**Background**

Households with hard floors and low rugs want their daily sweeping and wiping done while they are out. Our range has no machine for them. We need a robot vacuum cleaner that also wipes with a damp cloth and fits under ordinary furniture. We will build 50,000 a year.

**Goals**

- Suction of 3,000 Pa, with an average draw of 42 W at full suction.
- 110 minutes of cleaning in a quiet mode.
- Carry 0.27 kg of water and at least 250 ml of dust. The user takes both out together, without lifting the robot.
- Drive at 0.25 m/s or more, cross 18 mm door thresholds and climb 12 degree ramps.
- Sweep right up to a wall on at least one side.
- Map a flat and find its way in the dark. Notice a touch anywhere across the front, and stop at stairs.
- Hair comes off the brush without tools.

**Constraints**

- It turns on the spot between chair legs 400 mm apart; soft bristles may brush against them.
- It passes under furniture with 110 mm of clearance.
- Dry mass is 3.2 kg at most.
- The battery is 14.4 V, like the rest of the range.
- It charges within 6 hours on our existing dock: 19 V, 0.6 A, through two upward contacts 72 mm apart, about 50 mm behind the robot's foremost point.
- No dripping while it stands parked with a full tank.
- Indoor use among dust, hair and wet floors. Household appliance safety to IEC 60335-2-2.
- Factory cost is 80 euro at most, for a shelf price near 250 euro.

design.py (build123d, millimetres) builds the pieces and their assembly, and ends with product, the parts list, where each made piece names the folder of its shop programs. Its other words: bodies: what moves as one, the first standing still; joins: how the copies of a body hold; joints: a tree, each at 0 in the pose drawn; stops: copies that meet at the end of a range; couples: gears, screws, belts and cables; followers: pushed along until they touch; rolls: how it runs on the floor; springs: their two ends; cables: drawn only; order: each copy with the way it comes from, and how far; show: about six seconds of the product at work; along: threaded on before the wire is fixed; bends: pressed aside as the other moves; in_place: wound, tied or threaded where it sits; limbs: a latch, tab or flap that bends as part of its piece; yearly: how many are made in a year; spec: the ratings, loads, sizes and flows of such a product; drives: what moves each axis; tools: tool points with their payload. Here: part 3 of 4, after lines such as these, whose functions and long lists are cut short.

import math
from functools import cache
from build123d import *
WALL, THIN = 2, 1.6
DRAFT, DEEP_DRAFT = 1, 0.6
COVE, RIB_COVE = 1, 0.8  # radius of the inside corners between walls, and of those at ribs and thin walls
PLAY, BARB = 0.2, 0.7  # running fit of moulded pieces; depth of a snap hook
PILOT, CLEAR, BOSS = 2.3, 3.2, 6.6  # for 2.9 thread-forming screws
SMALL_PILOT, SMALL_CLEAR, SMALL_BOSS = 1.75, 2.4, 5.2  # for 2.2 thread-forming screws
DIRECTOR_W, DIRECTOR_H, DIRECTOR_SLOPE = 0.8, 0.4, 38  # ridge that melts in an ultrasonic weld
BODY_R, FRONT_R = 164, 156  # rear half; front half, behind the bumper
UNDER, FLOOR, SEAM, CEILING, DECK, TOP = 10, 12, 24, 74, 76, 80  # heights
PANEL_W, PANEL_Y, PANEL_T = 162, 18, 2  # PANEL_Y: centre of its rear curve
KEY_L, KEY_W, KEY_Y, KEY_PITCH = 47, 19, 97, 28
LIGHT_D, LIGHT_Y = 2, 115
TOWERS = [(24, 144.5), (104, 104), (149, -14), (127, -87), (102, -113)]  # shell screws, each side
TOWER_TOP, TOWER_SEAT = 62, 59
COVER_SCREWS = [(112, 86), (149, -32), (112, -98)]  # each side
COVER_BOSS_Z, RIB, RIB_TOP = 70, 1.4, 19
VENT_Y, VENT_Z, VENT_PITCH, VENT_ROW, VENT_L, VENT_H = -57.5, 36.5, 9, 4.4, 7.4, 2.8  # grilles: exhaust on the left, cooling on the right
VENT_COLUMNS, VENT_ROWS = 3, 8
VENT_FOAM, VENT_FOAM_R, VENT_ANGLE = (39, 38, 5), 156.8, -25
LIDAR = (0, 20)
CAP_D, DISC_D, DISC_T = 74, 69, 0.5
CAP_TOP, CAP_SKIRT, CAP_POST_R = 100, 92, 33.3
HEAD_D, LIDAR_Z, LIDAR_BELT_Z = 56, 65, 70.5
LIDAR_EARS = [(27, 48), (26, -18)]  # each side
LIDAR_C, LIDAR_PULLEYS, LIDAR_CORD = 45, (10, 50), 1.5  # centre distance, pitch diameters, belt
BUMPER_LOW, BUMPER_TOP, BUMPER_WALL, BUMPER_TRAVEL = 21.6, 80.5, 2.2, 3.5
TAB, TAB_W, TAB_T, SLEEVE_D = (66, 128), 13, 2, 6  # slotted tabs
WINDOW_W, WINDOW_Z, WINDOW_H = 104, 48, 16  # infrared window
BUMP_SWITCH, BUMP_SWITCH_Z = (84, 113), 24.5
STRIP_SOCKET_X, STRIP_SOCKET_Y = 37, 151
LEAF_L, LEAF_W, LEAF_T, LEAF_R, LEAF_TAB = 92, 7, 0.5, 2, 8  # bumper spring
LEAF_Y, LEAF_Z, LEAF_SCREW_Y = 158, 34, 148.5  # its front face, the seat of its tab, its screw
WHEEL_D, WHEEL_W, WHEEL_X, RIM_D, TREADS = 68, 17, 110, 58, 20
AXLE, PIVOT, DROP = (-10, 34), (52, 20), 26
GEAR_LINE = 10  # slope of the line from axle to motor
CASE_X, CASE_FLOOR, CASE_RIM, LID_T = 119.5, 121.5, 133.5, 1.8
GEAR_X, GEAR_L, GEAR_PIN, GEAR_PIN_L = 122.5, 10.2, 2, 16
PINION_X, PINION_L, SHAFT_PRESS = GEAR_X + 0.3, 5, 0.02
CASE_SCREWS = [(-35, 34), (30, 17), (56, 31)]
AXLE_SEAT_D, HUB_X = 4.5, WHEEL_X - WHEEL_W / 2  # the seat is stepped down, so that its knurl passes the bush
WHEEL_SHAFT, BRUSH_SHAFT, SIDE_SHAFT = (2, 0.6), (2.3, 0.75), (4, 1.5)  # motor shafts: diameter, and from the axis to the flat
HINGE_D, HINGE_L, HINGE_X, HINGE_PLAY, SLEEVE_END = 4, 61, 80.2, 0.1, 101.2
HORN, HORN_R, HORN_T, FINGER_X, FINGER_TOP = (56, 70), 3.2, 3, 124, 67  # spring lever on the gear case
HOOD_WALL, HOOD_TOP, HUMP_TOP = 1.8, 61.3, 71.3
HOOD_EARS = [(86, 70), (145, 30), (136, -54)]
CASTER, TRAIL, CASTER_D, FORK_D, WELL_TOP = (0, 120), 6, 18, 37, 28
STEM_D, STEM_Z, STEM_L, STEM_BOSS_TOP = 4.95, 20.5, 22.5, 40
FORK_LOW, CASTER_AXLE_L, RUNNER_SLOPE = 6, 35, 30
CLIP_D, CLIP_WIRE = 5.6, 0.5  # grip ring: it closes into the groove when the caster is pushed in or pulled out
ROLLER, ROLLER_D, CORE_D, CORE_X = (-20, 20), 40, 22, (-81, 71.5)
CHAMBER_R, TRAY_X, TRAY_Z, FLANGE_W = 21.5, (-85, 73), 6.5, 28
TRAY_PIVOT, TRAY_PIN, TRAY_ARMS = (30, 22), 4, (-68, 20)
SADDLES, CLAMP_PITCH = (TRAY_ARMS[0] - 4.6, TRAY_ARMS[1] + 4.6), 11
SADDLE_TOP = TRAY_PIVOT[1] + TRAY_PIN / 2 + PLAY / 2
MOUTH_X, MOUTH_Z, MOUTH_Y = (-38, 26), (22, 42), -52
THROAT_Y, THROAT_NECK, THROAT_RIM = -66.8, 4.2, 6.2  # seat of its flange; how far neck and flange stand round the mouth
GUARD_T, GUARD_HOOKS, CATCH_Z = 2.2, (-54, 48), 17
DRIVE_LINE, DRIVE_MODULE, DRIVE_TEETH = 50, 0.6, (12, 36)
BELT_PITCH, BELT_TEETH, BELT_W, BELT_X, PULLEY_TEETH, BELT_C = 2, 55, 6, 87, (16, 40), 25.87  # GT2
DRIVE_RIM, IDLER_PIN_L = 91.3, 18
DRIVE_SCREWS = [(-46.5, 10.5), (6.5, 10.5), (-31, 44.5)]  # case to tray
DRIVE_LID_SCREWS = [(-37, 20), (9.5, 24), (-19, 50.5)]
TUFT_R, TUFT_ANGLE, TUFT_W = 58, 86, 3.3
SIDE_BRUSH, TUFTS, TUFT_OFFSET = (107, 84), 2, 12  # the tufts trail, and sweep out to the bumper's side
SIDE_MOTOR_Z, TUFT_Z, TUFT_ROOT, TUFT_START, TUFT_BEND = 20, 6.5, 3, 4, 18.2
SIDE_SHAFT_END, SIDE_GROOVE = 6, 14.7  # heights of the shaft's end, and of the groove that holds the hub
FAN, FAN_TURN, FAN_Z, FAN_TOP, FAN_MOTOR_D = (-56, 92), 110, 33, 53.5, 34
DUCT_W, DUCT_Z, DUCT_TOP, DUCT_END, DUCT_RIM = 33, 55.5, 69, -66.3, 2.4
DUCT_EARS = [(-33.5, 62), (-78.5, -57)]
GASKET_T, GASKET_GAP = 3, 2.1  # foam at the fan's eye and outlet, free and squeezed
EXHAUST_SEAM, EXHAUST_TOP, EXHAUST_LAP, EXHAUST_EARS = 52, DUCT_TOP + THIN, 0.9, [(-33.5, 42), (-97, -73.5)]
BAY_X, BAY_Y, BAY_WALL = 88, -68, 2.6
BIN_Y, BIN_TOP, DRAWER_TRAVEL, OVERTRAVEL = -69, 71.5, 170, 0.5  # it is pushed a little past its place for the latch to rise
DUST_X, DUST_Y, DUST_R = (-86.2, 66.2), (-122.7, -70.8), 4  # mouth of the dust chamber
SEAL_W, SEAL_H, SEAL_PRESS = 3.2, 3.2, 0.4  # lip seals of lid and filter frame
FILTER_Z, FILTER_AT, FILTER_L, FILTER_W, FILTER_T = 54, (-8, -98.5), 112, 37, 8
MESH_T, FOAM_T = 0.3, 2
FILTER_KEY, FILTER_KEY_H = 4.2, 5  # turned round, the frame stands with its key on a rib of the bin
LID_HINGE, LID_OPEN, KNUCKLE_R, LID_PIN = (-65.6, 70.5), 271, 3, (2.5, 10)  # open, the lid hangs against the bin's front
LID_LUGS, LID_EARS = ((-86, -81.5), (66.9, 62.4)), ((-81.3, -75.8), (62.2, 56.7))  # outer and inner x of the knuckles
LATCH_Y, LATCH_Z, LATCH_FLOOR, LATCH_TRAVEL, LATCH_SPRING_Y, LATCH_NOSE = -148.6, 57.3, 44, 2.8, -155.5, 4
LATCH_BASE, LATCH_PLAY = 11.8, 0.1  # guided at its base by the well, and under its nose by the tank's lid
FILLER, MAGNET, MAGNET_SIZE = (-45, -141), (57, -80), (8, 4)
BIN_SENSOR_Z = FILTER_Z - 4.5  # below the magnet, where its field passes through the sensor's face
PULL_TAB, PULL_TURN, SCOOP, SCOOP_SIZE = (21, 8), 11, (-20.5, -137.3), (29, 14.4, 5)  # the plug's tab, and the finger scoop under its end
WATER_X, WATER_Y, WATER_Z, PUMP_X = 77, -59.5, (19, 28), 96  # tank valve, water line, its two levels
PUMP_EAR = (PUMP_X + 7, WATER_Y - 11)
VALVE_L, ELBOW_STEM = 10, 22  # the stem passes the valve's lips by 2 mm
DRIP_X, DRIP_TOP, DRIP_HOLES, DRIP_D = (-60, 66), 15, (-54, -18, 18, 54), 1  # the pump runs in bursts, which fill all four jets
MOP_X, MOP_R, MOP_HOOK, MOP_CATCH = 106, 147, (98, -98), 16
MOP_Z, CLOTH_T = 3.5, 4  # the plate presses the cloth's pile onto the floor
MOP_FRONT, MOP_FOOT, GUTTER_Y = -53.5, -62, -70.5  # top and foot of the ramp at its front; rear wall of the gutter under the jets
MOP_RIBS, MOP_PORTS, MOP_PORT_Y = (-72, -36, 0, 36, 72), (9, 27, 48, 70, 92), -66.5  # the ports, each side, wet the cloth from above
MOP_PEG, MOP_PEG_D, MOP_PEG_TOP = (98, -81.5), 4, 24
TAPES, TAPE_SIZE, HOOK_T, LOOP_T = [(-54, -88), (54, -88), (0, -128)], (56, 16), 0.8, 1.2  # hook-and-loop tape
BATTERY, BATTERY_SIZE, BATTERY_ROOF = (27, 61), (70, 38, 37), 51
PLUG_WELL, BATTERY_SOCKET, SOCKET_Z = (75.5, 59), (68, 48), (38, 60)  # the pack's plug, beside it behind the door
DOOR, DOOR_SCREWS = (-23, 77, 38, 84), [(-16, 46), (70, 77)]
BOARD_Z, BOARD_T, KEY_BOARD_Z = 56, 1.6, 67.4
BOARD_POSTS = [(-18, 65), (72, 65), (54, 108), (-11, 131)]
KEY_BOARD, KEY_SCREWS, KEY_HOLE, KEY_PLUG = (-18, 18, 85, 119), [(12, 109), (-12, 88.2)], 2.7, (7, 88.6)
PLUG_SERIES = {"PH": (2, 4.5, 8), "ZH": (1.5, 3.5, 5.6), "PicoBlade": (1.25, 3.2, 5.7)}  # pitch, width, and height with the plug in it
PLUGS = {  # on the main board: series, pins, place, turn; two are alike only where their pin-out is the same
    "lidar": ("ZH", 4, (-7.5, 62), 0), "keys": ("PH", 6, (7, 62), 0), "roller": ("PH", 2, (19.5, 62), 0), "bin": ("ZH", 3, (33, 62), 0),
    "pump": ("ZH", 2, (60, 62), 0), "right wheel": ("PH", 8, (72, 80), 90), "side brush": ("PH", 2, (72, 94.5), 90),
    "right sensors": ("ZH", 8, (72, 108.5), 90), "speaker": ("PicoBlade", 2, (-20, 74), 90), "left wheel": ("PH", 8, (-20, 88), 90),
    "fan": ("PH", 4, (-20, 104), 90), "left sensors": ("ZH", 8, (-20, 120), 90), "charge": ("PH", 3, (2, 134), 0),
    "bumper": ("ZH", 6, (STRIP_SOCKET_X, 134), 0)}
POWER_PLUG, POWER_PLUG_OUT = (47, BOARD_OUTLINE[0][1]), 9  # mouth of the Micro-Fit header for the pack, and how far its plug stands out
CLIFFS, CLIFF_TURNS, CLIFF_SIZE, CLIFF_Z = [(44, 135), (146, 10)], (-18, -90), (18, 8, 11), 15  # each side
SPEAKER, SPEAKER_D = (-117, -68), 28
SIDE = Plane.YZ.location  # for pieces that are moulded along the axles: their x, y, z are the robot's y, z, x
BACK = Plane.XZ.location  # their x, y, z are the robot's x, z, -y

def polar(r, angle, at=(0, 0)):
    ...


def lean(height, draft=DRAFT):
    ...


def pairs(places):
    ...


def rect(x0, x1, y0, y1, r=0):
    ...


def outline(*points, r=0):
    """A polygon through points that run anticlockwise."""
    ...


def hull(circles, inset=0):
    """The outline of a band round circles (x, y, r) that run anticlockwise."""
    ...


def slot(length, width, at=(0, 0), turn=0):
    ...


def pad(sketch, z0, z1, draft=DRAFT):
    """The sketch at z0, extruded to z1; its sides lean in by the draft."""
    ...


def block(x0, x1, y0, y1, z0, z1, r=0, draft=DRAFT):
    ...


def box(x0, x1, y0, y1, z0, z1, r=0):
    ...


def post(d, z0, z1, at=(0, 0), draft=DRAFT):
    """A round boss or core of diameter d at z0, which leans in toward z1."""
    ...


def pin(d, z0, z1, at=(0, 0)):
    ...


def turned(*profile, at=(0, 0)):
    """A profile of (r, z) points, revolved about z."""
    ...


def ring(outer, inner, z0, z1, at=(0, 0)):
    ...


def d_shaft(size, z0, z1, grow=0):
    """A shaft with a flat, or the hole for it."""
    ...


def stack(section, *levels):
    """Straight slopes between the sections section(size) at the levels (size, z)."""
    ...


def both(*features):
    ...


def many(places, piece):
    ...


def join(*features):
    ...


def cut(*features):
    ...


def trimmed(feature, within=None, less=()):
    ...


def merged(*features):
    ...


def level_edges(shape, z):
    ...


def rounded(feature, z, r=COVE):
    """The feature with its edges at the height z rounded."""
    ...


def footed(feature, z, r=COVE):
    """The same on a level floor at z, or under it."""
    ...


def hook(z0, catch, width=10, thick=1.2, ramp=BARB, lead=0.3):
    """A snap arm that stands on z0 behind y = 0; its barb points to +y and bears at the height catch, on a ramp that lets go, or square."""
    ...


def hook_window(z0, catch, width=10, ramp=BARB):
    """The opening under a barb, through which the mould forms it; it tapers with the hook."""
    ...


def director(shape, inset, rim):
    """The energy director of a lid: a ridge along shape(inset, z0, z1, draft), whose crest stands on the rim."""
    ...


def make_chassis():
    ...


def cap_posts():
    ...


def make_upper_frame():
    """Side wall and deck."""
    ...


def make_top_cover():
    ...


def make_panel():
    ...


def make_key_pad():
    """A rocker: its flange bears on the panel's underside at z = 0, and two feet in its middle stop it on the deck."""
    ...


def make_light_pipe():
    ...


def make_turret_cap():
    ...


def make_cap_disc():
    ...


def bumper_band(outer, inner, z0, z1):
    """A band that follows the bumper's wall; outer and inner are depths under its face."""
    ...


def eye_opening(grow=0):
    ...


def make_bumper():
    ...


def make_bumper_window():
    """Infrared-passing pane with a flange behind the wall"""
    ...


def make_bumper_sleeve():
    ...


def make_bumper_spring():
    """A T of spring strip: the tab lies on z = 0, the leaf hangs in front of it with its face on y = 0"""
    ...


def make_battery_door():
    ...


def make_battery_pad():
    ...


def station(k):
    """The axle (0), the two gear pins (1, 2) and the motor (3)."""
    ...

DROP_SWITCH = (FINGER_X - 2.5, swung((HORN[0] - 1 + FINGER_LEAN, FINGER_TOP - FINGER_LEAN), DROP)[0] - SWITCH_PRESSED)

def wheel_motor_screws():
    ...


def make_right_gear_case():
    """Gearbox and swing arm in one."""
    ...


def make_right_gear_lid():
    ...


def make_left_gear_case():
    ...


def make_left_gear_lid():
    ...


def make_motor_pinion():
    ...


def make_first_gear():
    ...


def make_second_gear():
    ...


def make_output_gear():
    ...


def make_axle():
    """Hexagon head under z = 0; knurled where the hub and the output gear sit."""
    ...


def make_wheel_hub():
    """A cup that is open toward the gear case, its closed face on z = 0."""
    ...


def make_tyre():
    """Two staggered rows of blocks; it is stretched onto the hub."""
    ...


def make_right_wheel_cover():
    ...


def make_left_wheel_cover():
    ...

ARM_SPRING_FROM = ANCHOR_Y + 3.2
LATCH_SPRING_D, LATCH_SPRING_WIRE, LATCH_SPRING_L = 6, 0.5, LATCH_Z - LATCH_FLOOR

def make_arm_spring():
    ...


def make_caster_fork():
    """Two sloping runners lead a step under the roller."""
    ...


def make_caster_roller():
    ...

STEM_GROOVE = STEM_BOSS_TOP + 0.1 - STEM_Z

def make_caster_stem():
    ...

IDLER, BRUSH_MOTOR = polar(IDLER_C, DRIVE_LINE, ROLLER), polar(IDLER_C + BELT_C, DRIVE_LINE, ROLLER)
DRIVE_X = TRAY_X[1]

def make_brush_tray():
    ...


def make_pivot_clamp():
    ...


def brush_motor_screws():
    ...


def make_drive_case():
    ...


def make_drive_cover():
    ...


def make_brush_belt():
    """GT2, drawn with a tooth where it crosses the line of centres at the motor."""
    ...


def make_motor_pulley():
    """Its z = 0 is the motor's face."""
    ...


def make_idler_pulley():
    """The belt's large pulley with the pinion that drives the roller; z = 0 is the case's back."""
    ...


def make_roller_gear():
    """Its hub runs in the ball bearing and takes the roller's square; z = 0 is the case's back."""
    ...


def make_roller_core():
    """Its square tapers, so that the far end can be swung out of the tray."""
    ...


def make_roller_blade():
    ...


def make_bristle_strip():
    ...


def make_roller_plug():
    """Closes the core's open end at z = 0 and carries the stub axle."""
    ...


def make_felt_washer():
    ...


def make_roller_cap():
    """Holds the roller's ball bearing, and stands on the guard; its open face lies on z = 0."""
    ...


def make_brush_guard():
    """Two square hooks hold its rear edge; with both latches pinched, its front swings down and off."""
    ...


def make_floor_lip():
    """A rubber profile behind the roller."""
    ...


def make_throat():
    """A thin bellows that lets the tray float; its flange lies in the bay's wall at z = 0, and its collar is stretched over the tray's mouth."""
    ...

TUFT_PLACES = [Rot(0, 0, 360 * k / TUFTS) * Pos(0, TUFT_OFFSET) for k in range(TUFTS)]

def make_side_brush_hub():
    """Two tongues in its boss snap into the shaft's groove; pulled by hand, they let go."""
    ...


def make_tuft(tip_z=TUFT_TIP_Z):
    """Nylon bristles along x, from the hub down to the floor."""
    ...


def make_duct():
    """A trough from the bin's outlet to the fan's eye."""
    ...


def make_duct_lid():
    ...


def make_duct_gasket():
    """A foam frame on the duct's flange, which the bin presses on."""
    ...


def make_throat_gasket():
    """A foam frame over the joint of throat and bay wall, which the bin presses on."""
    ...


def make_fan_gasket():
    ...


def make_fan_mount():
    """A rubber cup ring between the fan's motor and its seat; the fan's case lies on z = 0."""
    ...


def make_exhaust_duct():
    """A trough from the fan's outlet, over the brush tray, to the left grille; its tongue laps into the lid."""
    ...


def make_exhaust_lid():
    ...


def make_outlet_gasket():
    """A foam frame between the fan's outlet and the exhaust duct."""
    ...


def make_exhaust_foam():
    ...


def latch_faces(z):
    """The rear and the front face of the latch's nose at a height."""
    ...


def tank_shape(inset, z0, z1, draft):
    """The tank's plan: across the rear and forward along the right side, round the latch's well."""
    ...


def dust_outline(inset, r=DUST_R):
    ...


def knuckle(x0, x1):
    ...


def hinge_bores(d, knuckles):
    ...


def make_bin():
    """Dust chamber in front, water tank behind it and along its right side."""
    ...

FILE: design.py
def make_tank_lid():
    face, top, (length, width, depth), (rear, front) = BIN_TOP + DIRECTOR_H, BIN_TOP + WALL, SCOOP_SIZE, latch_faces(BIN_TOP)
    with BuildPart() as lid:
        join(box(-BAY_X, BAY_X, -200, DUST_Y[0] - 1.1, face, top), box(DUST_X[1] + 1.1, BAY_X, -140, BIN_Y, face, top, 2))
        add(pin(2 * (BODY_R - lean(BIN_TOP - SEAM)), 0, TOP), mode=Mode.INTERSECT)
        join(rounded(pad(slot(length + 2 * THIN, width + 2 * THIN, SCOOP), face, top - depth - THIN, 10), top - depth - THIN, RIB_COVE + THIN),
             pin(22, BIN_TOP - 1.5, top, FILLER))
        fillet([edge for edge in level_edges(lid.part, face) if edge in lid.edges(Select.NEW)], RIB_COVE)
        join(trimmed(tank_shape(0.1, face, BIN_TOP - 1, 0), less=[tank_shape(1.1, face, BIN_TOP - 1, 0)]), director(tank_shape, -0.5, BIN_TOP))
        cut(pin(19, top - 1.5, top, FILLER), pin(14, BIN_TOP - 2, top, FILLER),
            rounded(pad(slot(length, width, SCOOP), top, top - depth, 10), top - depth, RIB_COVE),
            Location(FILLER, PULL_TURN) * box(0, PULL_TAB[0], -PULL_TAB[1] / 2 - 0.4, PULL_TAB[1] / 2 + 0.4, top - 1.5, top),
            box(-7.3, 7.3, rear - LATCH_PLAY, front + LATCH_PLAY, BIN_TOP - 2, top))
    return lid.part


def make_tank_plug():
    """Its flange seats on z = 0 and its bead springs out under the lid; a pinhole lets air in, and the tab peels it out."""
    with BuildPart() as plug:
        add(turned((0, -5), (6.4, -5), (7.6, -2.8), (7.25, -2.1), (7.25, 0), (9.2, 0), (9.2, 1.4), (5.2, 1.4), (5.2, -3.6), (0, -3.6)))
        add(box(5.6, PULL_TAB[0], -PULL_TAB[1] / 2, PULL_TAB[1] / 2, 0, 1.4, 3))
        cut(pin(1.3, -6, 0, (0, 3)))
    return plug.part


def seal_spigot(z0, z1):
    return trimmed(pad(dust_outline(SEAL_W), z0, z1, 0), less=[pad(dust_outline(SEAL_W + 1.2), z0, z1, 0)])


def nail_slot():
    return box(-BAY_X, 1.4 - BAY_X, DUST_Y[0] + 4, DUST_Y[0] + 28, BIN_TOP, BIN_TOP + 1)


def make_dust_lid():
    (hy, hz), top = LID_HINGE, BIN_TOP + WALL
    with BuildPart() as lid:
        join(box(-BAY_X, DUST_X[1] + 0.7, DUST_Y[0] - 0.7, BIN_Y, BIN_TOP, top, 2), seal_spigot(BIN_TOP - SEAL_H + 0.4, BIN_TOP))
        for ends in LID_EARS:
            join(knuckle(*ends), box(*ends, hy - KNUCKLE_R, hy, hz, top), box(*ends, BIN_Y - 1, hy, BIN_TOP, top))
        cut(*hinge_bores(LID_PIN[0] - 0.04, LID_EARS), nail_slot())
        join(*(post(3, BIN_TOP, FILTER_Z + THIN + MESH_T + FOAM_T + FILTER_T + 0.3, (FILTER_AT[0] + side * (FILTER_L / 2 - 0.5), FILTER_AT[1]))
               for side in (1, -1)))  # they keep the filter down
    return lid.part


def make_bin_seal():
    """A band with a slanted lip that the chamber's wall bends up; one seals the filter frame, one the lid, and holds it shut."""
    root, tip = SEAL_W - 1, -SEAL_PRESS
    with BuildPart() as seal:
        add(stack(dust_outline, (root, 0), (tip, 1.5), (tip, 2.2)))
        cut(stack(dust_outline, (root, 0.95), (0, 2.2)))
        join(pad(dust_outline(root), 0, SEAL_H, 0))
        cut(pad(dust_outline(SEAL_W), 0, SEAL_H, 0))
    return seal.part


def filter_outline(grow=0):
    return rect(FILTER_AT[0] - FILTER_L / 2 - grow, FILTER_AT[0] + FILTER_L / 2 + grow, FILTER_AT[1] - FILTER_W / 2 - grow,
                FILTER_AT[1] + FILTER_W / 2 + grow, 1 + grow)


def make_filter_frame():
    seat, (magnet_d, magnet_h) = FILTER_Z + THIN, MAGNET_SIZE
    top = seat + MESH_T + FOAM_T + FILTER_T
    with BuildPart() as frame:
        join(pad(dust_outline(0.4), FILTER_Z, seat, 0), seal_spigot(seat, seat + 2.8),
             footed(pad(filter_outline(THIN + 0.1), FILTER_Z, top, DEEP_DRAFT), seat, RIB_COVE),
             Pos(*MAGNET) * box(-5.5, 5.5, -5.5, 5.5, seat, seat + 2.8, 1.5),
             Pos(DUST_X[1] - FILTER_KEY, sum(DUST_Y) / 2) * block(-0.8, 0.8, -6, 6, FILTER_Z, FILTER_Z - FILTER_KEY_H),
             block(DUST_X[0] + 11, DUST_X[0] + 12.6, FILTER_AT[1] - 10, FILTER_AT[1] + 10, seat, top + 2))  # the last is its grip
        cut(pad(filter_outline(0.11), top, seat, DEEP_DRAFT), pin(magnet_d + 0.2, seat, seat + magnet_h, MAGNET))
        with Locations(FILTER_AT), GridLocations(21.6, 17.1, 5, 2):
            cut(box(-9.8, 9.8, -7.55, 7.55, FILTER_Z, seat, 1))
    return frame.part


def make_filter_foam():
    with BuildPart() as foam:
        extrude(rect(-FILTER_L / 2, FILTER_L / 2, -FILTER_W / 2, FILTER_W / 2, 1), FOAM_T)
    return foam.part


FLAP_W, FLAP_H, FLAP_T, FLAP_ROOT = 66, 26, 0.5, 6


def make_inlet_flap():
    """Hangs inside the inlet from its top strip."""
    with BuildPart() as flap:
        extrude(rect(-FLAP_W / 2, FLAP_W / 2, -FLAP_H, 0, 2), FLAP_T)
    return flap.part


def make_latch():
    y, top = LATCH_Y, DECK + PLAY
    nose = outline((y - LATCH_NOSE, LATCH_Z), (y, LATCH_Z), (latch_faces(CEILING - 0.4)[1], CEILING - 0.4), (y - LATCH_NOSE + 0.9, top),
                   (latch_faces(top)[0], top))
    with BuildPart() as latch:
        join(box(-14.4, 14.4, y - LATCH_BASE, y, LATCH_Z, LATCH_Z + WALL, 0.8), box(-10.6, 10.6, y - 14, y - 10, LATCH_Z, LATCH_Z + WALL),
             block(-10.6, 10.6, y - 14, y - 12.4, LATCH_Z + WALL, LATCH_Z + 4),
             block(-14.4, 14.4, y - 2.6, y, LATCH_Z, BIN_TOP + DIRECTOR_H, 0.8, DEEP_DRAFT),
             *both(block(12.6, 14.4, y - LATCH_BASE, y, LATCH_Z, BIN_TOP - 4, 0.8, DEEP_DRAFT)),
             trimmed(SIDE * pad(nose, -8, 8, 0), block(-7.2, 7.2, -200, 0, LATCH_Z, TOP, draft=DEEP_DRAFT)),
             post(4, LATCH_Z, LATCH_Z - 3, (0, LATCH_SPRING_Y)))
    return latch.part


def make_latch_spring():
    with BuildPart() as spring:
        add(ring(LATCH_SPRING_D, LATCH_SPRING_D - 2 * LATCH_SPRING_WIRE, 0, LATCH_SPRING_L))
    return spring.part


# ---------------------------------------------------------------- water and mop

RISER_X, BARB_END = DRIP_X[1] - 5, DRIP_X[1] + 6
ELBOW_END = WATER_X + 9
TUBE_D, TUBE_WALL = 5, 1
CHECK_L, CHECK_X = 9, (BARB_END - 5 + PUMP_X) / 2
TUBE_L = (PUMP_X - ELBOW_END + 4, PUMP_X - CHECK_X - CHECK_L / 2)


def riser_bore():
    return post(2.6, DRIP_TOP - 1, WATER_Z[1] + 1.5, (RISER_X, WATER_Y))


def trough_shape(inset, z0, z1, draft=0):
    return block(DRIP_X[0] + inset, DRIP_X[1] - inset, WATER_Y - 3.6 + inset, WATER_Y + 3.6 - inset, z0, z1, 3 - inset, draft)

def make_drip_bar():
    """The lid of the trough in the chassis, with the riser and barb that feed it."""
    y, z, face = WATER_Y, WATER_Z[1], DRIP_TOP + DIRECTOR_H
    with BuildPart() as bar:
        join(trough_shape(0, face, DRIP_TOP + WALL), trough_shape(THIN + 0.1, DRIP_TOP - 0.4, face), director(trough_shape, THIN / 2, DRIP_TOP),
             post(6, face, z + 3, (RISER_X, y)), SIDE * post(3.7, RISER_X, BARB_END, (y, z)))
        cut(riser_bore(), SIDE * pin(1.6, RISER_X, BARB_END, (y, z)))
    return bar.part


def tube(length):
    with BuildPart() as hose:
        add(ring(TUBE_D, TUBE_D - 2 * TUBE_WALL, 0, length))
    return hose.part


def make_suction_tube():
    return tube(TUBE_L[0])


def make_feed_tube():
    return tube(TUBE_L[1])


def mop_outline(inset=0, front=MOP_FRONT):
    with BuildSketch() as sketch:
        Circle(MOP_R - inset)
        with Locations((0, front - inset)):
            Rectangle(2 * (MOP_X - inset), 200, align=(Align.CENTER, Align.MAX), mode=Mode.INTERSECT)
        fillet(sketch.vertices(), 6 - inset)
    return sketch.face()


def mop_hook_places():
    return [Location((x, y, 0), (0, 0, -math.copysign(90, x))) for x, y in pairs([MOP_HOOK])]


def mop_ramp(rise=0):
    """What the ramp takes off the plate's front; it lifts the mop over a door strip."""
    slope = (UNDER - 1 - MOP_Z) / (MOP_FRONT - MOP_FOOT)
    return SIDE * pad(outline(*((y, MOP_Z + rise + slope * (y - MOP_FOOT)) for y in (MOP_FRONT + 3, MOP_FOOT - 6)), (MOP_FRONT + 3, -2)),
                      -MOP_X - 3, MOP_X + 3, 0)


def tape_outline(grow=0):
    length, width = TAPE_SIZE
    return rect(-length / 2 - grow, length / 2 + grow, -width / 2 - grow, width / 2 + grow, 1 + grow)


def make_mop_plate():
    """Each jet drips into a cell of the gutter along its front; two pegs find the chassis before the hooks do."""
    top, recess, r = MOP_Z + WALL, MOP_Z + HOOK_T + LOOP_T, MOP_PEG_D / 2
    ribs = [block(x - 0.7, x + 0.7, -160, 0 if abs(x) < DRIP_HOLES[-1] else GUTTER_Y, top - 1, UNDER) for x in MOP_RIBS]
    ribs += [block(-MOP_X, MOP_X, GUTTER_Y - 0.7, GUTTER_Y + 0.7, top - 1, UNDER), *many(down(TAPES, 0), pad(tape_outline(THIN), top - 1, recess + THIN))]
    peg = turned((0, top), (r + 0.05, top), (r - 0.1, MOP_PEG_TOP - 4), (0.6, MOP_PEG_TOP), (0, MOP_PEG_TOP))
    with BuildPart() as plate:
        add(pad(mop_outline(), MOP_Z, UNDER))
        cut(trimmed(rounded(pad(mop_outline(THIN), UNDER, top), top, RIB_COVE), less=[*(footed(rib, top, RIB_COVE) for rib in ribs), mop_ramp(WALL + 0.2)]),
            mop_ramp())
        cut(*many(mop_hook_places(), hook_window(top, MOP_CATCH)), *many(down(TAPES, 0), pad(tape_outline(PLAY), MOP_Z, recess, 0)),
            *(pin(3, MOP_Z, top, at) for at in pairs([(x, MOP_PORT_Y) for x in MOP_PORTS])))
        join(*many(mop_hook_places(), hook(top, MOP_CATCH)), *many(down(pairs([MOP_PEG]), 0), peg))
    return plate.part


def make_mop_cloth():
    """Its front edge lies behind the foot of the ramp."""
    with BuildPart() as cloth:
        extrude(mop_outline(-2, MOP_FOOT - 2.5), CLOTH_T)
    return cloth.part


# ---------------------------------------------------------------- bought parts

@cache
def screw(d, length, head, high, pointed=True):
    """Pan head with a cross recess; the head bears on z = 0."""
    tip = [(0.1 * d, -length), (d / 2, 0.8 * d - length)] if pointed else [(0.38 * d, -length), (d / 2, 0.12 * d - length)]
    with BuildPart() as fastener:
        add(turned((0, -length), *tip, (d / 2, 0), (head / 2, 0), (head / 2, 0.55 * high), (0.32 * head, high), (0, high)))
        with PolarLocations(0, 2, 0, 180):
            cut(box(-0.25 * head, 0.25 * head, -0.06 * head, 0.06 * head, 0.45 * high, high))
    return fastener.part


@cache
def dowel(d, length):
    c = d / 10
    return turned((0, 0), (d / 2 - c, 0), (d / 2, c), (d / 2, length - c), (d / 2 - c, length), (0, length))


def bearing_inner(bore, shoulder, width):
    return ring(shoulder, bore, 0, width)


def bearing_outer(shoulder, outside, width):
    r = outside / 2
    return turned((shoulder / 2 + 0.05, 0), (r - 0.3, 0), (r, 0.3), (r, width - 0.3), (r - 0.3, width), (shoulder / 2 + 0.05, width))


def make_axle_bush():
    return turned((2.5, -6), (4.2, -6), (4.5, -5.7), (4.5, 0), (6.5, 0), (6.5, 2), (2.5, 2))


def make_grip_ring():
    with BuildPart() as clip:
        with BuildSketch(Plane.XZ):
            with Locations(((CLIP_D - CLIP_WIRE) / 2, CLIP_WIRE / 2)):
                Circle(CLIP_WIRE / 2)
        revolve(axis=Axis.Z, revolution_arc=305)
    return clip.part


def can_motor(d, length, boss, boss_h, shaft, pitch, thread, tabs):
    """The can's face lies on z = 0."""
    r, cap = d / 2, length * 0.15
    with BuildPart() as motor:
        add(turned((0, -length), (r - 0.5, -length), (r - 0.5, cap - length), (r, cap - length), (r, -0.8), (r - 0.8, 0), (boss / 2, 0),
                   (boss / 2, boss_h), (0, boss_h)))
        join(pin(boss, -length - 1.2, -length), *(box(x - 0.2, x + 0.2, -1.3, 1.3, -length - tabs, -length) for x in (-0.33 * d, 0.33 * d)))
        cut(pin(shaft + 0.04, -length - 2, boss_h), *(pin(thread, -3.5, 0, (0, y)) for y in (-pitch / 2, pitch / 2)))
    return motor.part


def make_wheel_motor():
    return can_motor(24.4, 30.8, 6.4, 1.7, 2, 17, 2.5, 1.2)


def make_encoder_board():
    with BuildPart() as board:
        join(ring(24, 4, -33.2, -32), box(-11, -6.6, -4, 4, -36, -33.2), box(6.6, 8.6, -5, -1, -34.8, -33.2), box(6.6, 8.6, 1, 5, -34.8, -33.2))  # socket and two Hall sensors
    return board.part


def make_wheel_rotor():
    """The shaft, with the encoder's magnet disc on its rear end."""
    return merged(turned((0, -36), (6, -36), (6, -33.8), (1, -33.8), (1, 3.3), (0, 3.3)), d_shaft(WHEEL_SHAFT, 3.3, 10))


def make_brush_motor():
    return can_motor(27.7, 37.8, 10, 2, 2.3, 16, 2.5, 5)


def make_brush_rotor():
    return merged(pin(BRUSH_SHAFT[0], -38, 4.4), d_shaft(BRUSH_SHAFT, 4.4, 12))


def make_side_motor():
    """Gearbox and can; the face lies on z = 0 and the shaft points down."""
    with BuildPart() as motor:
        add(turned((0, -2), (3.5, -2), (3.5, 0), (12.4, 0), (12.4, 19), (12.2, 19), (12.2, 35), (11.7, 35), (11.7, 37.5), (3, 37.5), (3, 38.7),
                   (0, 38.7)))
        join(*(box(-1.3, 1.3, y - 0.2, y + 0.2, 37, 40) for y in (-8, 8)))
        cut(pin(4.06, -2, 6), *(pin(3, 0, 4, (x, 0)) for x in (-8.5, 8.5)))
    return motor.part


def make_side_shaft():
    with BuildPart() as shaft:
        join(pin(4, -4, 6), d_shaft(SIDE_SHAFT, SIDE_SHAFT_END - SIDE_MOTOR_Z, -4))
        cut(ring(5, 3.3, SIDE_GROOVE - SIDE_MOTOR_Z - 0.4, SIDE_GROOVE - SIDE_MOTOR_Z + 0.4))
    return shaft.part


FAN_OUTLET = (-30, 21)  # middle of the outlet, in the fan's own plan


def make_fan_case():
    """Volute, outlet and motor; the volute's underside lies on z = 0."""
    high, (ox, oy) = FAN_TOP - FAN_Z, FAN_OUTLET
    with BuildPart() as fan:
        join(pin(59, 0, high, (0, 1.5)), box(ox, 0, oy - 10, oy + 10, 0, high), pin(FAN_MOTOR_D, -13, 0),
             Rot(0, 0, -FAN_TURN) * box(6, 14, -4, 4, -16, -13))
        cut(pin(56, 1.5, high - 1.5, (0, 1.5)), box(ox, 0, oy - 8.5, oy + 8.5, 1.5, high - 1.5), pin(26, 2, high), pin(3.06, -10, 2))
    return fan.part


def make_fan_impeller():
    high = FAN_TOP - FAN_Z
    with BuildPart() as impeller:
        join(turned((0, -10), (1.5, -10), (1.5, 2.5), (24.5, 2.5), (24.5, 3.5), (5, 3.5), (3, 8), (0, 8)), ring(49, 25, high - 3.5, high - 2.5))
        with PolarLocations(18, 9):
            add(Rot(0, 0, -50) * box(-7.5, 6.8, -0.4, 0.4, 3, high - 3))
    return impeller.part


def make_lidar_base():
    """In the lidar's own plan, at the robot's heights."""
    top, ears = LIDAR_Z + WALL, [(x - LIDAR[0], y - LIDAR[1]) for x, y in pairs(LIDAR_EARS)]
    with BuildPart() as base:
        join(pin(62, LIDAR_Z, top), pad(hull([(0, 0, 24), (0, -LIDAR_C, 13.5)]), LIDAR_Z, top, 0),
             *(pad(hull([(0, 0, 12), (*at, 4)]), LIDAR_Z, top, 0) for at in ears),
             turned((0, top), (11.5, top), (11.5, top + 2), (10, top + 2), (10, top + 9), (0, top + 9)),
             box(-12.5, -2.5, 16, 24, LIDAR_Z - 6, LIDAR_Z))
        cut(*(pin(CLEAR, LIDAR_Z, top, at) for at in ears), pin(6.1, LIDAR_Z, top, (0, -LIDAR_C)), pin(14, LIDAR_Z + 1, top + 9))
    return base.part


def make_lidar_head():
    """Turntable with the belt's groove, and the hood with its two windows."""
    r, groove, z, low, top = HEAD_D / 2, (LIDAR_PULLEYS[1] - LIDAR_CORD) / 2, LIDAR_BELT_Z, LIDAR_Z + 3, CAP_TOP - 4
    with BuildPart() as head:
        add(turned((16, low + 1), (17.5, low + 1), (17.5, low + 8), (groove - 1.5, low + 8), (groove - 1.5, low), (groove + 1.8, low),
                   (groove + 1.8, z - 1), (groove, z - 0.8), (groove, z + 0.8),
                   (r, z + 1.4), (r, top - 1), (r - 1, top), (0, top), (0, top - 1.2), (r - 1.2, top - 1.2), (r - 1.2, low + 10), (13, low + 10),
                   (13, low + 8), (16, low + 8)))
        cut(*(BACK * pin(d, -r - 1, -15, (x, 86)) for x, d in ((-11, 9), (12, 6))))
    return head.part


def make_lidar_optics():
    """Laser, lens and image sensor on their board."""
    z = LIDAR_Z + 13
    with BuildPart() as optics:
        join(pin(50, z, z + 1.2), box(-18, 17, 2, 10, z + 1, 91.5), BACK * pin(8, -22.5, -9, (-11, 86)), BACK * pin(5.5, -22.5, -9, (12, 86)),
             box(-8, 4, -16, -6, z + 1, z + 3))
    return optics.part


def make_lidar_motor():
    return can_motor(24.4, 12.3, 6, 1.2, 2, 17, 2, 2.5)


def make_lidar_pulley():
    groove, z = (LIDAR_PULLEYS[0] - LIDAR_CORD) / 2, LIDAR_BELT_Z - LIDAR_Z
    return turned((0, -12), (1, -12), (1, z - 2), (6, z - 2), (6, z - 1.1), (groove, z - 0.8), (groove, z + 0.8), (6, z + 1.1), (6, z + 2),
                  (0, z + 2))


def make_lidar_belt():
    with BuildPart() as belt:
        path = hull([(0, 0, LIDAR_PULLEYS[1] / 2), (0, -LIDAR_C, LIDAR_PULLEYS[0] / 2)]).outer_wire()
        with BuildSketch(Plane(path @ 0, z_dir=path % 0)):
            Circle(LIDAR_CORD / 2)
        sweep(path=path)
    return belt.part


SWITCH_T, SWITCH_PITCH, SWITCH_HINGE, SWITCH_LIFT = 5.8, 5.08, (-5.4, 5.3), 17


def make_switch_case():
    """Lies on z = 0, its lever at +y, its terminals at -y."""
    with BuildPart() as case:
        join(box(-6.4, 6.4, -1.5, 5, 0, SWITCH_T, 0.4), *(box(x - 0.25, x + 0.25, -5, -1, 2.3, 3.5) for x in (-SWITCH_PITCH, 0, SWITCH_PITCH)))
        cut(*(pin(2.1, 0, SWITCH_T, (x, 0)) for x in (-3.25, 3.25)), box(-3, -0.1, 2.2, 5, 2.05, 3.75), pin(1.3, 1.2, 4.6, SWITCH_HINGE))
    return case.part


def make_switch_lever():
    with BuildPart() as lever:
        with Locations(Location(SWITCH_HINGE, SWITCH_LIFT)):
            join(pin(1.2, 1.3, 4.5), box(0, 10.8, -0.1, 0.1, 1.3, 4.5))
        add(BACK * pin(1.5, -6.35, -4, (-1.5, SWITCH_T / 2)))
    return lever.part


def make_key_switch():
    with BuildPart() as switch:
        join(box(-3, 3, -3, 3, 0, 3.5), *(box(-4.5, 4.5, y - 0.35, y + 0.35, 0, 0.3) for y in (-2.25, 2.25)))
        cut(pin(3.7, 2.2, 3.5))
    return switch.part


def make_key_button():
    return turned((0, 2.7), (1.75, 2.7), (1.75, 4.85), (1.6, 5), (0, 5))


@cache
def plug(pins, pitch, wide, high):
    """A header with its keyed plug in it; it stands on z = 0."""
    half = (pins + 1) * pitch / 2 - 0.05
    with BuildPart() as socket:
        join(box(-half, half, -wide / 2, wide / 2, 0, high * 0.75), box(0.5 - half, half - 0.5, 0.6 - wide / 2, wide / 2 - 0.6, 0, high))
        cut(box(-half / 2, half / 2, wide / 2 - 0.5, wide, high / 4, high))
    return socket.part


def make_battery():
    length, width, high = BATTERY_SIZE
    with BuildPart() as pack:
        add(SIDE * box(-width / 2, width / 2, 0, high, -length / 2, length / 2, 9))
        fillet([edge for end in pack.faces().filter_by(Axis.X) for edge in end.edges()], 1.5)
    return pack.part


def make_battery_socket():
    """Panel plug with the pack's receptacle in it; its two ears spring out over the roof."""
    (low, high), roof = SOCKET_Z, BATTERY_ROOF
    ear = outline((4.2, roof + THIN - 1), (4.9, roof + THIN - 1), (4.9, roof + THIN), (5.4, roof + THIN), (4.9, roof + 4), (4.9, high), (3.3, high),
                  (3.3, high - 1), (4.2, high - 1))
    with BuildPart() as socket:
        join(box(-4.95, 4.95, -3.4, 3.4, low, high), box(-4.95, 4.95, -5.9, 5.9, roof - 1.2, roof), box(-1.5, 1.5, 3, 4.9, low, low + 8),
             *(Rot(0, 0, turn) * SIDE * pad(ear, -2, 2, 0) for turn in (0, 180)))
    return socket.part


def make_power_plug():
    """A right-angle header with its mouth on y = 0, and the latched plug in it."""
    with BuildPart() as socket:
        join(box(-6.55, 6.55, 0, 9.9, 0, 7.4), box(-4.95, 4.95, -POWER_PLUG_OUT, 0, 0.3, 7.1), box(-1.7, 1.7, -7, 3, 7, 9.6))
    return socket.part


def make_lid_pin():
    """As driven: its three ridges are sunk in the lid."""
    d, length = LID_PIN
    return turned((0, -length), (0.38 * d, -length), (d / 2, 0.75 - length), (d / 2, 0), (2.2, 0), (1.8, 0.9), (0.9, 1.4), (0, 1.5))


def make_cliff_sensor():
    length, width, high = CLIFF_SIZE
    with BuildPart() as sensor:
        join(box(0.05 - length / 2, length / 2 - 0.05, -width / 2, width / 2, 0, high),
             box(1.2 - length / 2, length / 2 - 1.2, 1.2 - width / 2, width / 2 - 1.2, -1.5, 0, 1.8), box(-3, 3, -1.5, 1.5, high, high + 2))
        cut(*(pin(3.6, -1.5, -1, (x, 0)) for x in (-4, 4)))
    return sensor.part


def make_sensor_strip():
    """Obstacle and dock receivers on a curved board behind the window, with a JST SH socket for the bumper's lead."""
    back = BUMPER_WALL + 1.1
    with BuildPart() as strip:
        join(trimmed(bumper_band(back, back + 2.4, WINDOW_Z - 6, WINDOW_Z + 6), box(-48, 48, 0, 200, 0, TOP)),
             box(STRIP_SOCKET_X - 4, STRIP_SOCKET_X + 4, STRIP_SOCKET_Y, 157, WINDOW_Z - 1.5, WINDOW_Z + 1.5))
    return strip.part


def make_wall_sensor():
    with BuildPart() as sensor:
        join(trimmed(bumper_band(0.2, BUMPER_WALL, 30, 66), eye_opening(-PLAY)),
             trimmed(bumper_band(BUMPER_WALL, BUMPER_WALL + 3, 30, 66), eye_opening(2)))
    return sensor.part


def make_bin_sensor():
    with BuildPart() as sensor:
        join(box(-9, 9, 0, 3, -3, 3), box(-11, -9, 0.8, 2.2, -1.5, 1.5))
    return sensor.part


def make_speaker():
    """Its rim lies on z = 0 and it sounds downward."""
    r = SPEAKER_D / 2
    with BuildPart() as speaker:
        join(turned((0, 1.2), (4.8, 2), (r - 2, 0.6), (r - 2, 0), (r, 0), (r, 1.1), (r - 2.3, 1.1), (r - 2.6, 3.1), (6.75, 3.1), (6.75, 5), (0, 5)),
             box(7.4, 10.4, -2.5, 2.5, 3, 3.8))
    return speaker.part


def make_pump():
    """Along x from its head's face; inlet below, outlet above."""
    (low, high), ear = WATER_Z, (PUMP_EAR[0] - PUMP_X, PUMP_EAR[1] - WATER_Y)
    with BuildPart() as pump:
        join(box(0, 14, -7, 7, FLOOR + 2, high + 5), SIDE * box(-7, 7, FLOOR + 2, high + 2, 14, 28, 4),
             *(SIDE * pin(3.4, -5, 0, (0, z)) for z in WATER_Z),
             *(box(28, 30, y - 0.2, y + 0.2, high - 3, high - 1) for y in (-3, 3)),
             pad(slot(12, 6, (ear[0], ear[1] + 3), 90), FLOOR + 7, FLOOR + 8.5, 0))
        cut(*(SIDE * pin(1.8, -5, 4, (0, z)) for z in WATER_Z), box(3, 6, -4, 4, low - 2, high + 2), pin(SMALL_CLEAR, FLOOR, high, ear))
    return pump.part


def make_water_elbow():
    """Its long leg points to -y, into the tank's valve; its barb to +x."""
    with BuildPart() as elbow:
        join(box(-3, 3, -5.8, 3, -3, 3, 1), BACK * turned((0, 0), (2, 0), (2, ELBOW_STEM - 1.5), (1.3, ELBOW_STEM), (0, ELBOW_STEM)),
             SIDE * pin(3.4, 0, ELBOW_END - WATER_X))
        cut(BACK * pin(1.8, -0.9, ELBOW_STEM), SIDE * pin(1.8, 0, ELBOW_END - WATER_X))
    return elbow.part


def make_tank_valve():
    """A grommet that seals on the elbow's leg; its cross-slit end is drawn as the leg spreads it. Its flange lies on the tank's wall at z = 0."""
    return turned((2.8, -0.8), (5, -0.8), (5, 0), (4.25, 0), (4.25, 1.9), (4.7, 2.1), (3.8, 5), (3.6, VALVE_L - 2), (2.6, VALVE_L), (1.6, VALVE_L),
                  (1.7, VALVE_L - 2), (1.7, 0.6))


def make_check_valve():
    """Its spring holds ten times the tank's head, so that nothing seeps while the pump stands; drawn open"""
    half = CHECK_L / 2
    return turned((0.9, -half - 4.5), (1.7, -half - 4.5), (1.7, -half), (4, -half), (4, half), (1.7, half), (1.7, half + 4.5), (0.9, half + 4.5))


def make_filter():
    """Pleats in a card frame."""
    x, y, pleats = FILTER_L / 2 + 0.1, FILTER_W / 2 + 0.1, 22
    step = (FILTER_L - 1) / pleats / 2
    folds = [(0.5 - FILTER_L / 2 + k * step, 0.3 + (FILTER_T - 1.6) * (k % 2)) for k in range(2 * pleats + 1)]
    with BuildPart() as element:
        add(box(-x, x, -y, y, 0, FILTER_T, 1))
        cut(box(1.2 - x, x - 1.2, 1.2 - y, y - 1.2, 0, FILTER_T))
        add(BACK * pad(outline(*folds, *((u, v + 1) for u, v in folds[::-1])), 0.6 - y, y - 0.6, 0))
    return element.part


def make_tape(thick):
    return pad(tape_outline(), 0, thick, 0)


def make_filter_mesh():
    return box(-FILTER_L / 2, FILTER_L / 2, -FILTER_W / 2, FILTER_W / 2, 0, MESH_T, 1)


# ---------------------------------------------------------------- where the copies stand

SIDES = {"right": 1, "left": -1}
FLIP = Rot(180, 0, 0)
ROLL = SIDE * Pos(*ROLLER)
CAP_X = CORE_X[0] - 4.4
BOARD_TOP, KEY_BOARD_TOP = BOARD_Z + BOARD_T, KEY_BOARD_Z + BOARD_T
KEY_PLACES = [Location((*at, KEY_BOARD_TOP), (0, 0, 90)) for at in pairs([(KEY_PITCH / 2, KEY_Y)])]
FAN_PLACE = Location((*FAN, FAN_Z), (0, 0, FAN_TURN))
BRUSH_PLACE = Location((*SIDE_BRUSH, 0), (0, 0, TUFT_ANGLE))
LIDAR_MOTOR = (LIDAR[0], LIDAR[1] - LIDAR_C, LIDAR_Z)
FILTER_SEAT = FILTER_Z + THIN
FLAP_TOP = MOUTH_Z[1] + FLAP_ROOT
FLAP_PLACE = Location((sum(MOUTH_X) / 2, DUST_Y[1] - 1 - lean(FILTER_Z - FLAP_TOP, DEEP_DRAFT), FLAP_TOP), (90 - DEEP_DRAFT, 0, 0))
BIN_SENSOR = (MAGNET[0], BAY_Y + BAY_WALL - lean(BIN_SENSOR_Z - FLOOR + 1, DEEP_DRAFT), BIN_SENSOR_Z)
SPRING_X = CASE_RIM - HORN_T / 2
MOUTH_MIDDLE = sum(MOUTH_Z) / 2
BAY_FACE = Location((0, BAY_Y + lean(MOUTH_MIDDLE - FLOOR, DEEP_DRAFT), MOUTH_MIDDLE), (90 - DEEP_DRAFT, 0, 0)) * Pos(0, -MOUTH_MIDDLE)
OUTLET_PLACE = FAN_PLACE * Location((FAN_OUTLET[0] - GASKET_GAP - 0.2, FAN_OUTLET[1], (FAN_TOP - FAN_Z) / 2), (0, 90, 0))
VENT_PLACES = [Rot(0, 0, a) * Location((VENT_FOAM_R, 0, VENT_Z + (VENT_ROWS - 1) / 2 * VENT_ROW), (0, 90, 0)) for a in (VENT_ANGLE, 180 - VENT_ANGLE)]


def outboard(side, at, x, turn=GEAR_LINE):
    """A place in a wheel module, x from the middle, with z pointing outward."""
    return SIDE * Location((*at, 0), (0, 0, turn)) * Rot(90 - 90 * side, 0, 0) * Pos(0, 0, x)


def each_side(at, x):
    return [outboard(side, at, x) for side in SIDES.values()]


def on_drive(at, x):
    return outboard(1, at, x, DRIVE_LINE)


def switch_places():
    """Right and left drop switch, right and left bumper switch."""
    return [place for (x, y), z in ((DROP_SWITCH, HOOD_TOP), (BUMP_SWITCH, BUMP_SWITCH_Z))
            for place in (Pos(x, y, z), Pos(-x, y, z + SWITCH_T) * Rot(0, 180, 0))]


def plug_places(*kind):
    return [Location((*at, BOARD_TOP), (0, 0, turn)) for series, pins, at, turn in PLUGS.values() if (series, pins) == kind]


def board_plugs(series, pins):
    return many(plug_places(series, pins), plug(pins, *PLUG_SERIES[series]))


def down(places, z):
    return [Pos(*at, z) for at in places]


def up(places, z):
    return [Pos(*at, z) * FLIP for at in places]


SCREWS = {  # kind: what it holds, and where
    "Long screw": {"shell": up(pairs(TOWERS), TOWER_SEAT), "bumper": up(pairs([TAB]), BUMPER_LOW - 1.8),
                   "exhaust": down(EXHAUST_EARS, EXHAUST_SEAM + WALL)},
    "Screw": {"wheel covers": down(pairs(HOOD_EARS), PIVOT[1] + WALL), "main board": down(BOARD_POSTS, BOARD_TOP), "duct": down(DUCT_EARS, DUCT_TOP),
              "bumper spring": down([(0, LEAF_SCREW_Y)], LEAF_Z + LEAF_T), "top cover": up(pairs(COVER_SCREWS), COVER_BOSS_Z - WALL),
              "lidar": up(pairs(LIDAR_EARS), LIDAR_Z), "door": up(DOOR_SCREWS, FLOOR + 0.6)},
    "Small screw": {**{f"{name} gear lid": [outboard(side, at, CASE_RIM + LID_T) for at in CASE_SCREWS] for name, side in SIDES.items()},
                    "drive case": [on_drive(at, DRIVE_X + WALL) for at in DRIVE_SCREWS],
                    "drive cover": [on_drive(at, DRIVE_RIM + THIN) for at in DRIVE_LID_SCREWS],
                    "pivot clamps": down([(x, TRAY_PIVOT[0] + side * CLAMP_PITCH / 2) for x in SADDLES for side in (1, -1)], SADDLE_TOP + WALL),
                    "pump": down([PUMP_EAR], FLOOR + 8.5), "turret cap": up(cap_posts(), CEILING), "key board": up(KEY_SCREWS, KEY_BOARD_Z)},
    "Motor screw": {**{f"{name} motor": [outboard(side, at, CASE_FLOOR) for at in wheel_motor_screws()] for name, side in SIDES.items()},
                    "brush motor": [on_drive(at, DRIVE_X + WALL) for at in brush_motor_screws()]},
    "Gear motor screw": {"side motor": up([polar(8.5, a, SIDE_BRUSH) for a in (0, 180)], SIDE_MOTOR_Z - WALL)}}


def screw_places(kind):
    return [place for places in SCREWS[kind].values() for place in places]


def screws(*jobs):
    """The names of the screws that do these jobs."""
    names = []
    for kind, groups in SCREWS.items():
        owners = [job for job, places in groups.items() for _ in places]
        names += [f"{kind}-{k}" for k, job in enumerate(owners, 1) if job in jobs]
    return names


def copies(piece, *numbers):
    return [f"{piece}-{k}" for k in numbers]


def first(*pieces):
    return [f"{piece}-1" for piece in pieces]


if __name__ == "__main__":
    assembly = Compound(children=[
        Location() * make_chassis(),  # Chassis-1
        Location() * make_upper_frame(),  # Upper frame-1
        Location() * make_top_cover(),  # Top cover-1
        Pos(0, 0, TOP - PANEL_T) * make_panel(),  # Panel-1
        Pos(0, KEY_Y, TOP - PANEL_T) * make_key_pad(),  # Key pad-1
        Pos(0, LIGHT_Y, TOP - PANEL_T) * make_light_pipe(),  # Light pipe-1
        Pos(*LIDAR) * make_turret_cap(),  # Turret cap-1
        Pos(*LIDAR, CAP_TOP - DISC_T) * make_cap_disc(),  # Cap disc-1
        Location() * make_bumper(),  # Bumper-1
        Location() * make_bumper_window(),  # Bumper window-1
        Location() * make_sensor_strip(),  # Infrared sensor strip-1
        Location() * make_wall_sensor(),  # Wall sensor-1
        *many(down(pairs([TAB]), BUMPER_LOW - 1.8), make_bumper_sleeve()),  # Bumper sleeve
        Pos(0, LEAF_Y, LEAF_Z) * make_bumper_spring(),  # Bumper spring-1
        *many(switch_places(), make_switch_case()),  # Microswitch
        *many(switch_places(), make_switch_lever()),  # Microswitch lever
        SIDE * make_right_gear_case(),  # Right gear case-1
        SIDE * make_left_gear_case(),  # Left gear case-1
        SIDE * make_right_gear_lid(),  # Right gear lid-1
        SIDE * make_left_gear_lid(),  # Left gear lid-1
        Location() * make_right_wheel_cover(),  # Right wheel cover-1
        Location() * make_left_wheel_cover(),  # Left wheel cover-1
        *many(each_side(station(3), CASE_X), make_wheel_motor()),  # Wheel motor
        *many(each_side(station(3), CASE_X), make_wheel_rotor()),  # Wheel motor shaft
        *many(each_side(station(3), CASE_X), make_encoder_board()),  # Wheel encoder
        *many(each_side(station(3), PINION_X), make_motor_pinion()),  # Motor pinion
        *many(each_side(station(2), GEAR_X), make_first_gear()),  # First gear
        *many(each_side(station(1), GEAR_X), make_second_gear()),  # Second gear
        *many(each_side(AXLE, GEAR_X), make_output_gear()),  # Output gear
        *many([outboard(side, station(k), CASE_X - 1) for side in SIDES.values() for k in (1, 2)], dowel(GEAR_PIN, GEAR_PIN_L)),  # Gear pin
        *many([place * FLIP for place in each_side(AXLE, CASE_X - 4)], make_axle_bush()),  # Axle bush
        *many(each_side(AXLE, HUB_X + 3), make_axle()),  # Axle
        *many(each_side(AXLE, HUB_X), make_wheel_hub()),  # Wheel hub
        *many(each_side(AXLE, WHEEL_X), make_tyre()),  # Tyre
        *many(each_side(PIVOT, HINGE_X), dowel(HINGE_D, HINGE_L)),  # Arm pin
        *many([Location((side * SPRING_X, ARM_SPRING_FROM, HORN[1]), (-90, 0, 0)) for side in SIDES.values()], make_arm_spring()),  # Arm spring
        Pos(*CASTER) * make_caster_fork(),  # Caster fork-1
        Pos(*CASTER, STEM_Z) * make_caster_stem(),  # Caster stem-1
        Pos(*CASTER, STEM_Z + STEM_GROOVE) * make_grip_ring(),  # Caster clip-1
        SIDE * Pos(CASTER[1] - TRAIL, CASTER_D / 2) * make_caster_roller(),  # Caster roller-1
        SIDE * Pos(CASTER[1] - TRAIL, CASTER_D / 2, -CASTER_AXLE_L / 2) * dowel(3, CASTER_AXLE_L),  # Caster axle-1
        Location() * make_brush_tray(),  # Brush tray-1
        *many(down([(x, TRAY_PIVOT[0]) for x in SADDLES], SADDLE_TOP), make_pivot_clamp()),  # Pivot clamp
        SIDE * make_drive_case(),  # Drive case-1
        SIDE * make_drive_cover(),  # Drive cover-1
        on_drive(BRUSH_MOTOR, DRIVE_X) * make_brush_motor(),  # Brush motor-1
        on_drive(BRUSH_MOTOR, DRIVE_X) * make_brush_rotor(),  # Brush motor shaft-1
        on_drive(BRUSH_MOTOR, DRIVE_X) * make_motor_pulley(),  # Motor pulley-1

        on_drive(BRUSH_MOTOR, BELT_X) * Rot(0, 0, 180) * make_brush_belt(),  # Brush belt-1
        on_drive(IDLER, DRIVE_X) * make_idler_pulley(),  # Idler pulley-1
        on_drive(IDLER, DRIVE_X + 1.3) * dowel(3, IDLER_PIN_L),  # Idler pin-1
        on_drive(ROLLER, DRIVE_X) * make_roller_gear(),  # Roller gear-1
        on_drive(ROLLER, DRIVE_X + 1) * bearing_inner(12, 14.9, 5),  # Drive bearing inner-1
        on_drive(ROLLER, DRIVE_X + 1) * bearing_outer(14.9, 21, 5),  # Drive bearing outer-1
        ROLL * make_roller_core(),  # Roller core-1
        *many([ROLL * Rot(0, 0, a) for a in (90, 270)], make_roller_blade()),  # Roller blade
        *many([ROLL * Rot(0, 0, a) for a in (0, 180)], make_bristle_strip()),  # Bristle strip
        ROLL * Pos(0, 0, CORE_X[0]) * make_roller_plug(),  # Roller plug-1
        ROLL * Pos(0, 0, CORE_X[0] - 3.6) * make_felt_washer(),  # Felt washer-1
        ROLL * Pos(0, 0, CAP_X) * make_roller_cap(),  # Roller cap-1
        ROLL * Pos(0, 0, CAP_X - 5) * bearing_inner(5, 6.9, 5),  # Cap bearing inner-1
        ROLL * Pos(0, 0, CAP_X - 5) * bearing_outer(6.9, 11, 5),  # Cap bearing outer-1
        Location() * make_brush_guard(),  # Brush guard-1
        SIDE * Pos(ROLLER[0] - 18, TRAY_Z - GUARD_T, sum(CORE_X) / 2) * make_floor_lip(),  # Floor lip-1
        Pos(0, THROAT_Y, 0) * BACK * make_throat(),  # Throat-1
        BAY_FACE * make_throat_gasket(),  # Throat gasket-1
        Pos(*SIDE_BRUSH, SIDE_MOTOR_Z) * make_side_motor(),  # Side brush motor-1
        BRUSH_PLACE * Pos(0, 0, SIDE_MOTOR_Z) * make_side_shaft(),  # Side brush shaft-1
        BRUSH_PLACE * make_side_brush_hub(),  # Side brush hub-1
        *many([BRUSH_PLACE * place for place in TUFT_PLACES], make_tuft()),  # Bristle tuft
        FAN_PLACE * make_fan_case(),  # Fan-1
        FAN_PLACE * make_fan_impeller(),  # Fan impeller-1
        FAN_PLACE * make_fan_mount(),  # Fan mount-1
        Location() * make_exhaust_duct(),  # Exhaust duct-1
        Location() * make_exhaust_lid(),  # Exhaust lid-1
        OUTLET_PLACE * make_outlet_gasket(),  # Outlet gasket-1
        *many(VENT_PLACES, make_exhaust_foam()),  # Exhaust filter foam
        Pos(*FAN, DUCT_Z - GASKET_T) * make_fan_gasket(),  # Fan gasket-1
        Location() * make_duct(),  # Duct-1
        Location() * make_duct_lid(),  # Duct lid-1
        Pos(FAN[0], DUCT_END, 0) * BACK * make_duct_gasket(),  # Duct gasket-1
        Location() * make_bin(),  # Bin-1
        Location() * make_tank_lid(),  # Tank lid-1
        Location((*FILLER, BIN_TOP + WALL - 1.5), (0, 0, PULL_TURN)) * make_tank_plug(),  # Tank plug-1
        Pos(WATER_X, BIN_Y - lean(BIN_TOP - WATER_Z[0] - 5, DEEP_DRAFT), WATER_Z[0]) * BACK * make_tank_valve(),  # Tank valve-1
        Location() * make_dust_lid(),  # Dust lid-1
        *many([outboard(side, LID_HINGE, abs(ends[0])) for side, ends in zip((-1, 1), LID_LUGS)], make_lid_pin()),  # Lid pin
        *many(down([(0, 0)], BIN_TOP - SEAL_H) + down([(0, 0)], FILTER_SEAT), make_bin_seal()),  # Bin seal
        Location() * make_filter_frame(),  # Filter frame-1
        Pos(*FILTER_AT, FILTER_SEAT) * make_filter_mesh(),  # Filter mesh-1
        Pos(*FILTER_AT, FILTER_SEAT + MESH_T) * make_filter_foam(),  # Filter foam-1
        Pos(*FILTER_AT, FILTER_SEAT + MESH_T + FOAM_T) * make_filter(),  # Pleated filter-1
        Pos(*MAGNET, FILTER_SEAT) * pin(MAGNET_SIZE[0], 0, MAGNET_SIZE[1]),  # Magnet-1
        FLAP_PLACE * make_inlet_flap(),  # Inlet flap-1
        Location() * make_latch(),  # Latch-1
        Pos(0, LATCH_SPRING_Y, LATCH_FLOOR) * make_latch_spring(),  # Latch spring-1
        Pos(WATER_X, WATER_Y, WATER_Z[0]) * make_water_elbow(),  # Water elbow-1
        Pos(PUMP_X, WATER_Y, 0) * make_pump(),  # Pump-1
        SIDE * Pos(WATER_Y, WATER_Z[0], PUMP_X - TUBE_L[0]) * make_suction_tube(),  # Suction tube-1
        *many([SIDE * Pos(WATER_Y, WATER_Z[1], x - TUBE_L[1]) for x in (CHECK_X - CHECK_L / 2, PUMP_X)], make_feed_tube()),  # Feed tube
        SIDE * Pos(WATER_Y, WATER_Z[1], CHECK_X) * make_check_valve(),  # Check valve-1
        Location() * make_drip_bar(),  # Drip bar-1
        Location() * make_mop_plate(),  # Mop plate-1
        *many(down(TAPES, MOP_Z + LOOP_T), make_tape(HOOK_T)),  # Hook tape
        *many(down(TAPES, MOP_Z), make_tape(LOOP_T)),  # Loop tape
        Location() * make_mop_cloth(),  # Mop cloth-1
        Pos(*LIDAR) * make_lidar_base(),  # Lidar base-1
        Pos(*LIDAR) * make_lidar_head(),  # Lidar head-1
        Pos(*LIDAR) * make_lidar_optics(),  # Lidar optics-1
        Pos(*LIDAR, LIDAR_Z + 4) * bearing_inner(20, 23.8, 7),  # Lidar bearing inner-1
        Pos(*LIDAR, LIDAR_Z + 4) * bearing_outer(23.8, 32, 7),  # Lidar bearing outer-1
        Pos(*LIDAR_MOTOR) * make_lidar_motor(),  # Lidar motor-1
        Pos(*LIDAR_MOTOR) * make_lidar_pulley(),  # Lidar motor pulley-1
        Pos(*LIDAR, LIDAR_BELT_Z) * make_lidar_belt(),  # Lidar belt-1
        Pos(*BATTERY, BATTERY_ROOF - BATTERY_SIZE[2]) * make_battery(),  # Battery-1
        Pos(*BATTERY_SOCKET) * make_battery_socket(),  # Battery plug-1
        Location() * make_battery_door(),  # Battery door-1
        Pos(*BATTERY, FLOOR) * make_battery_pad(),  # Battery pad-1
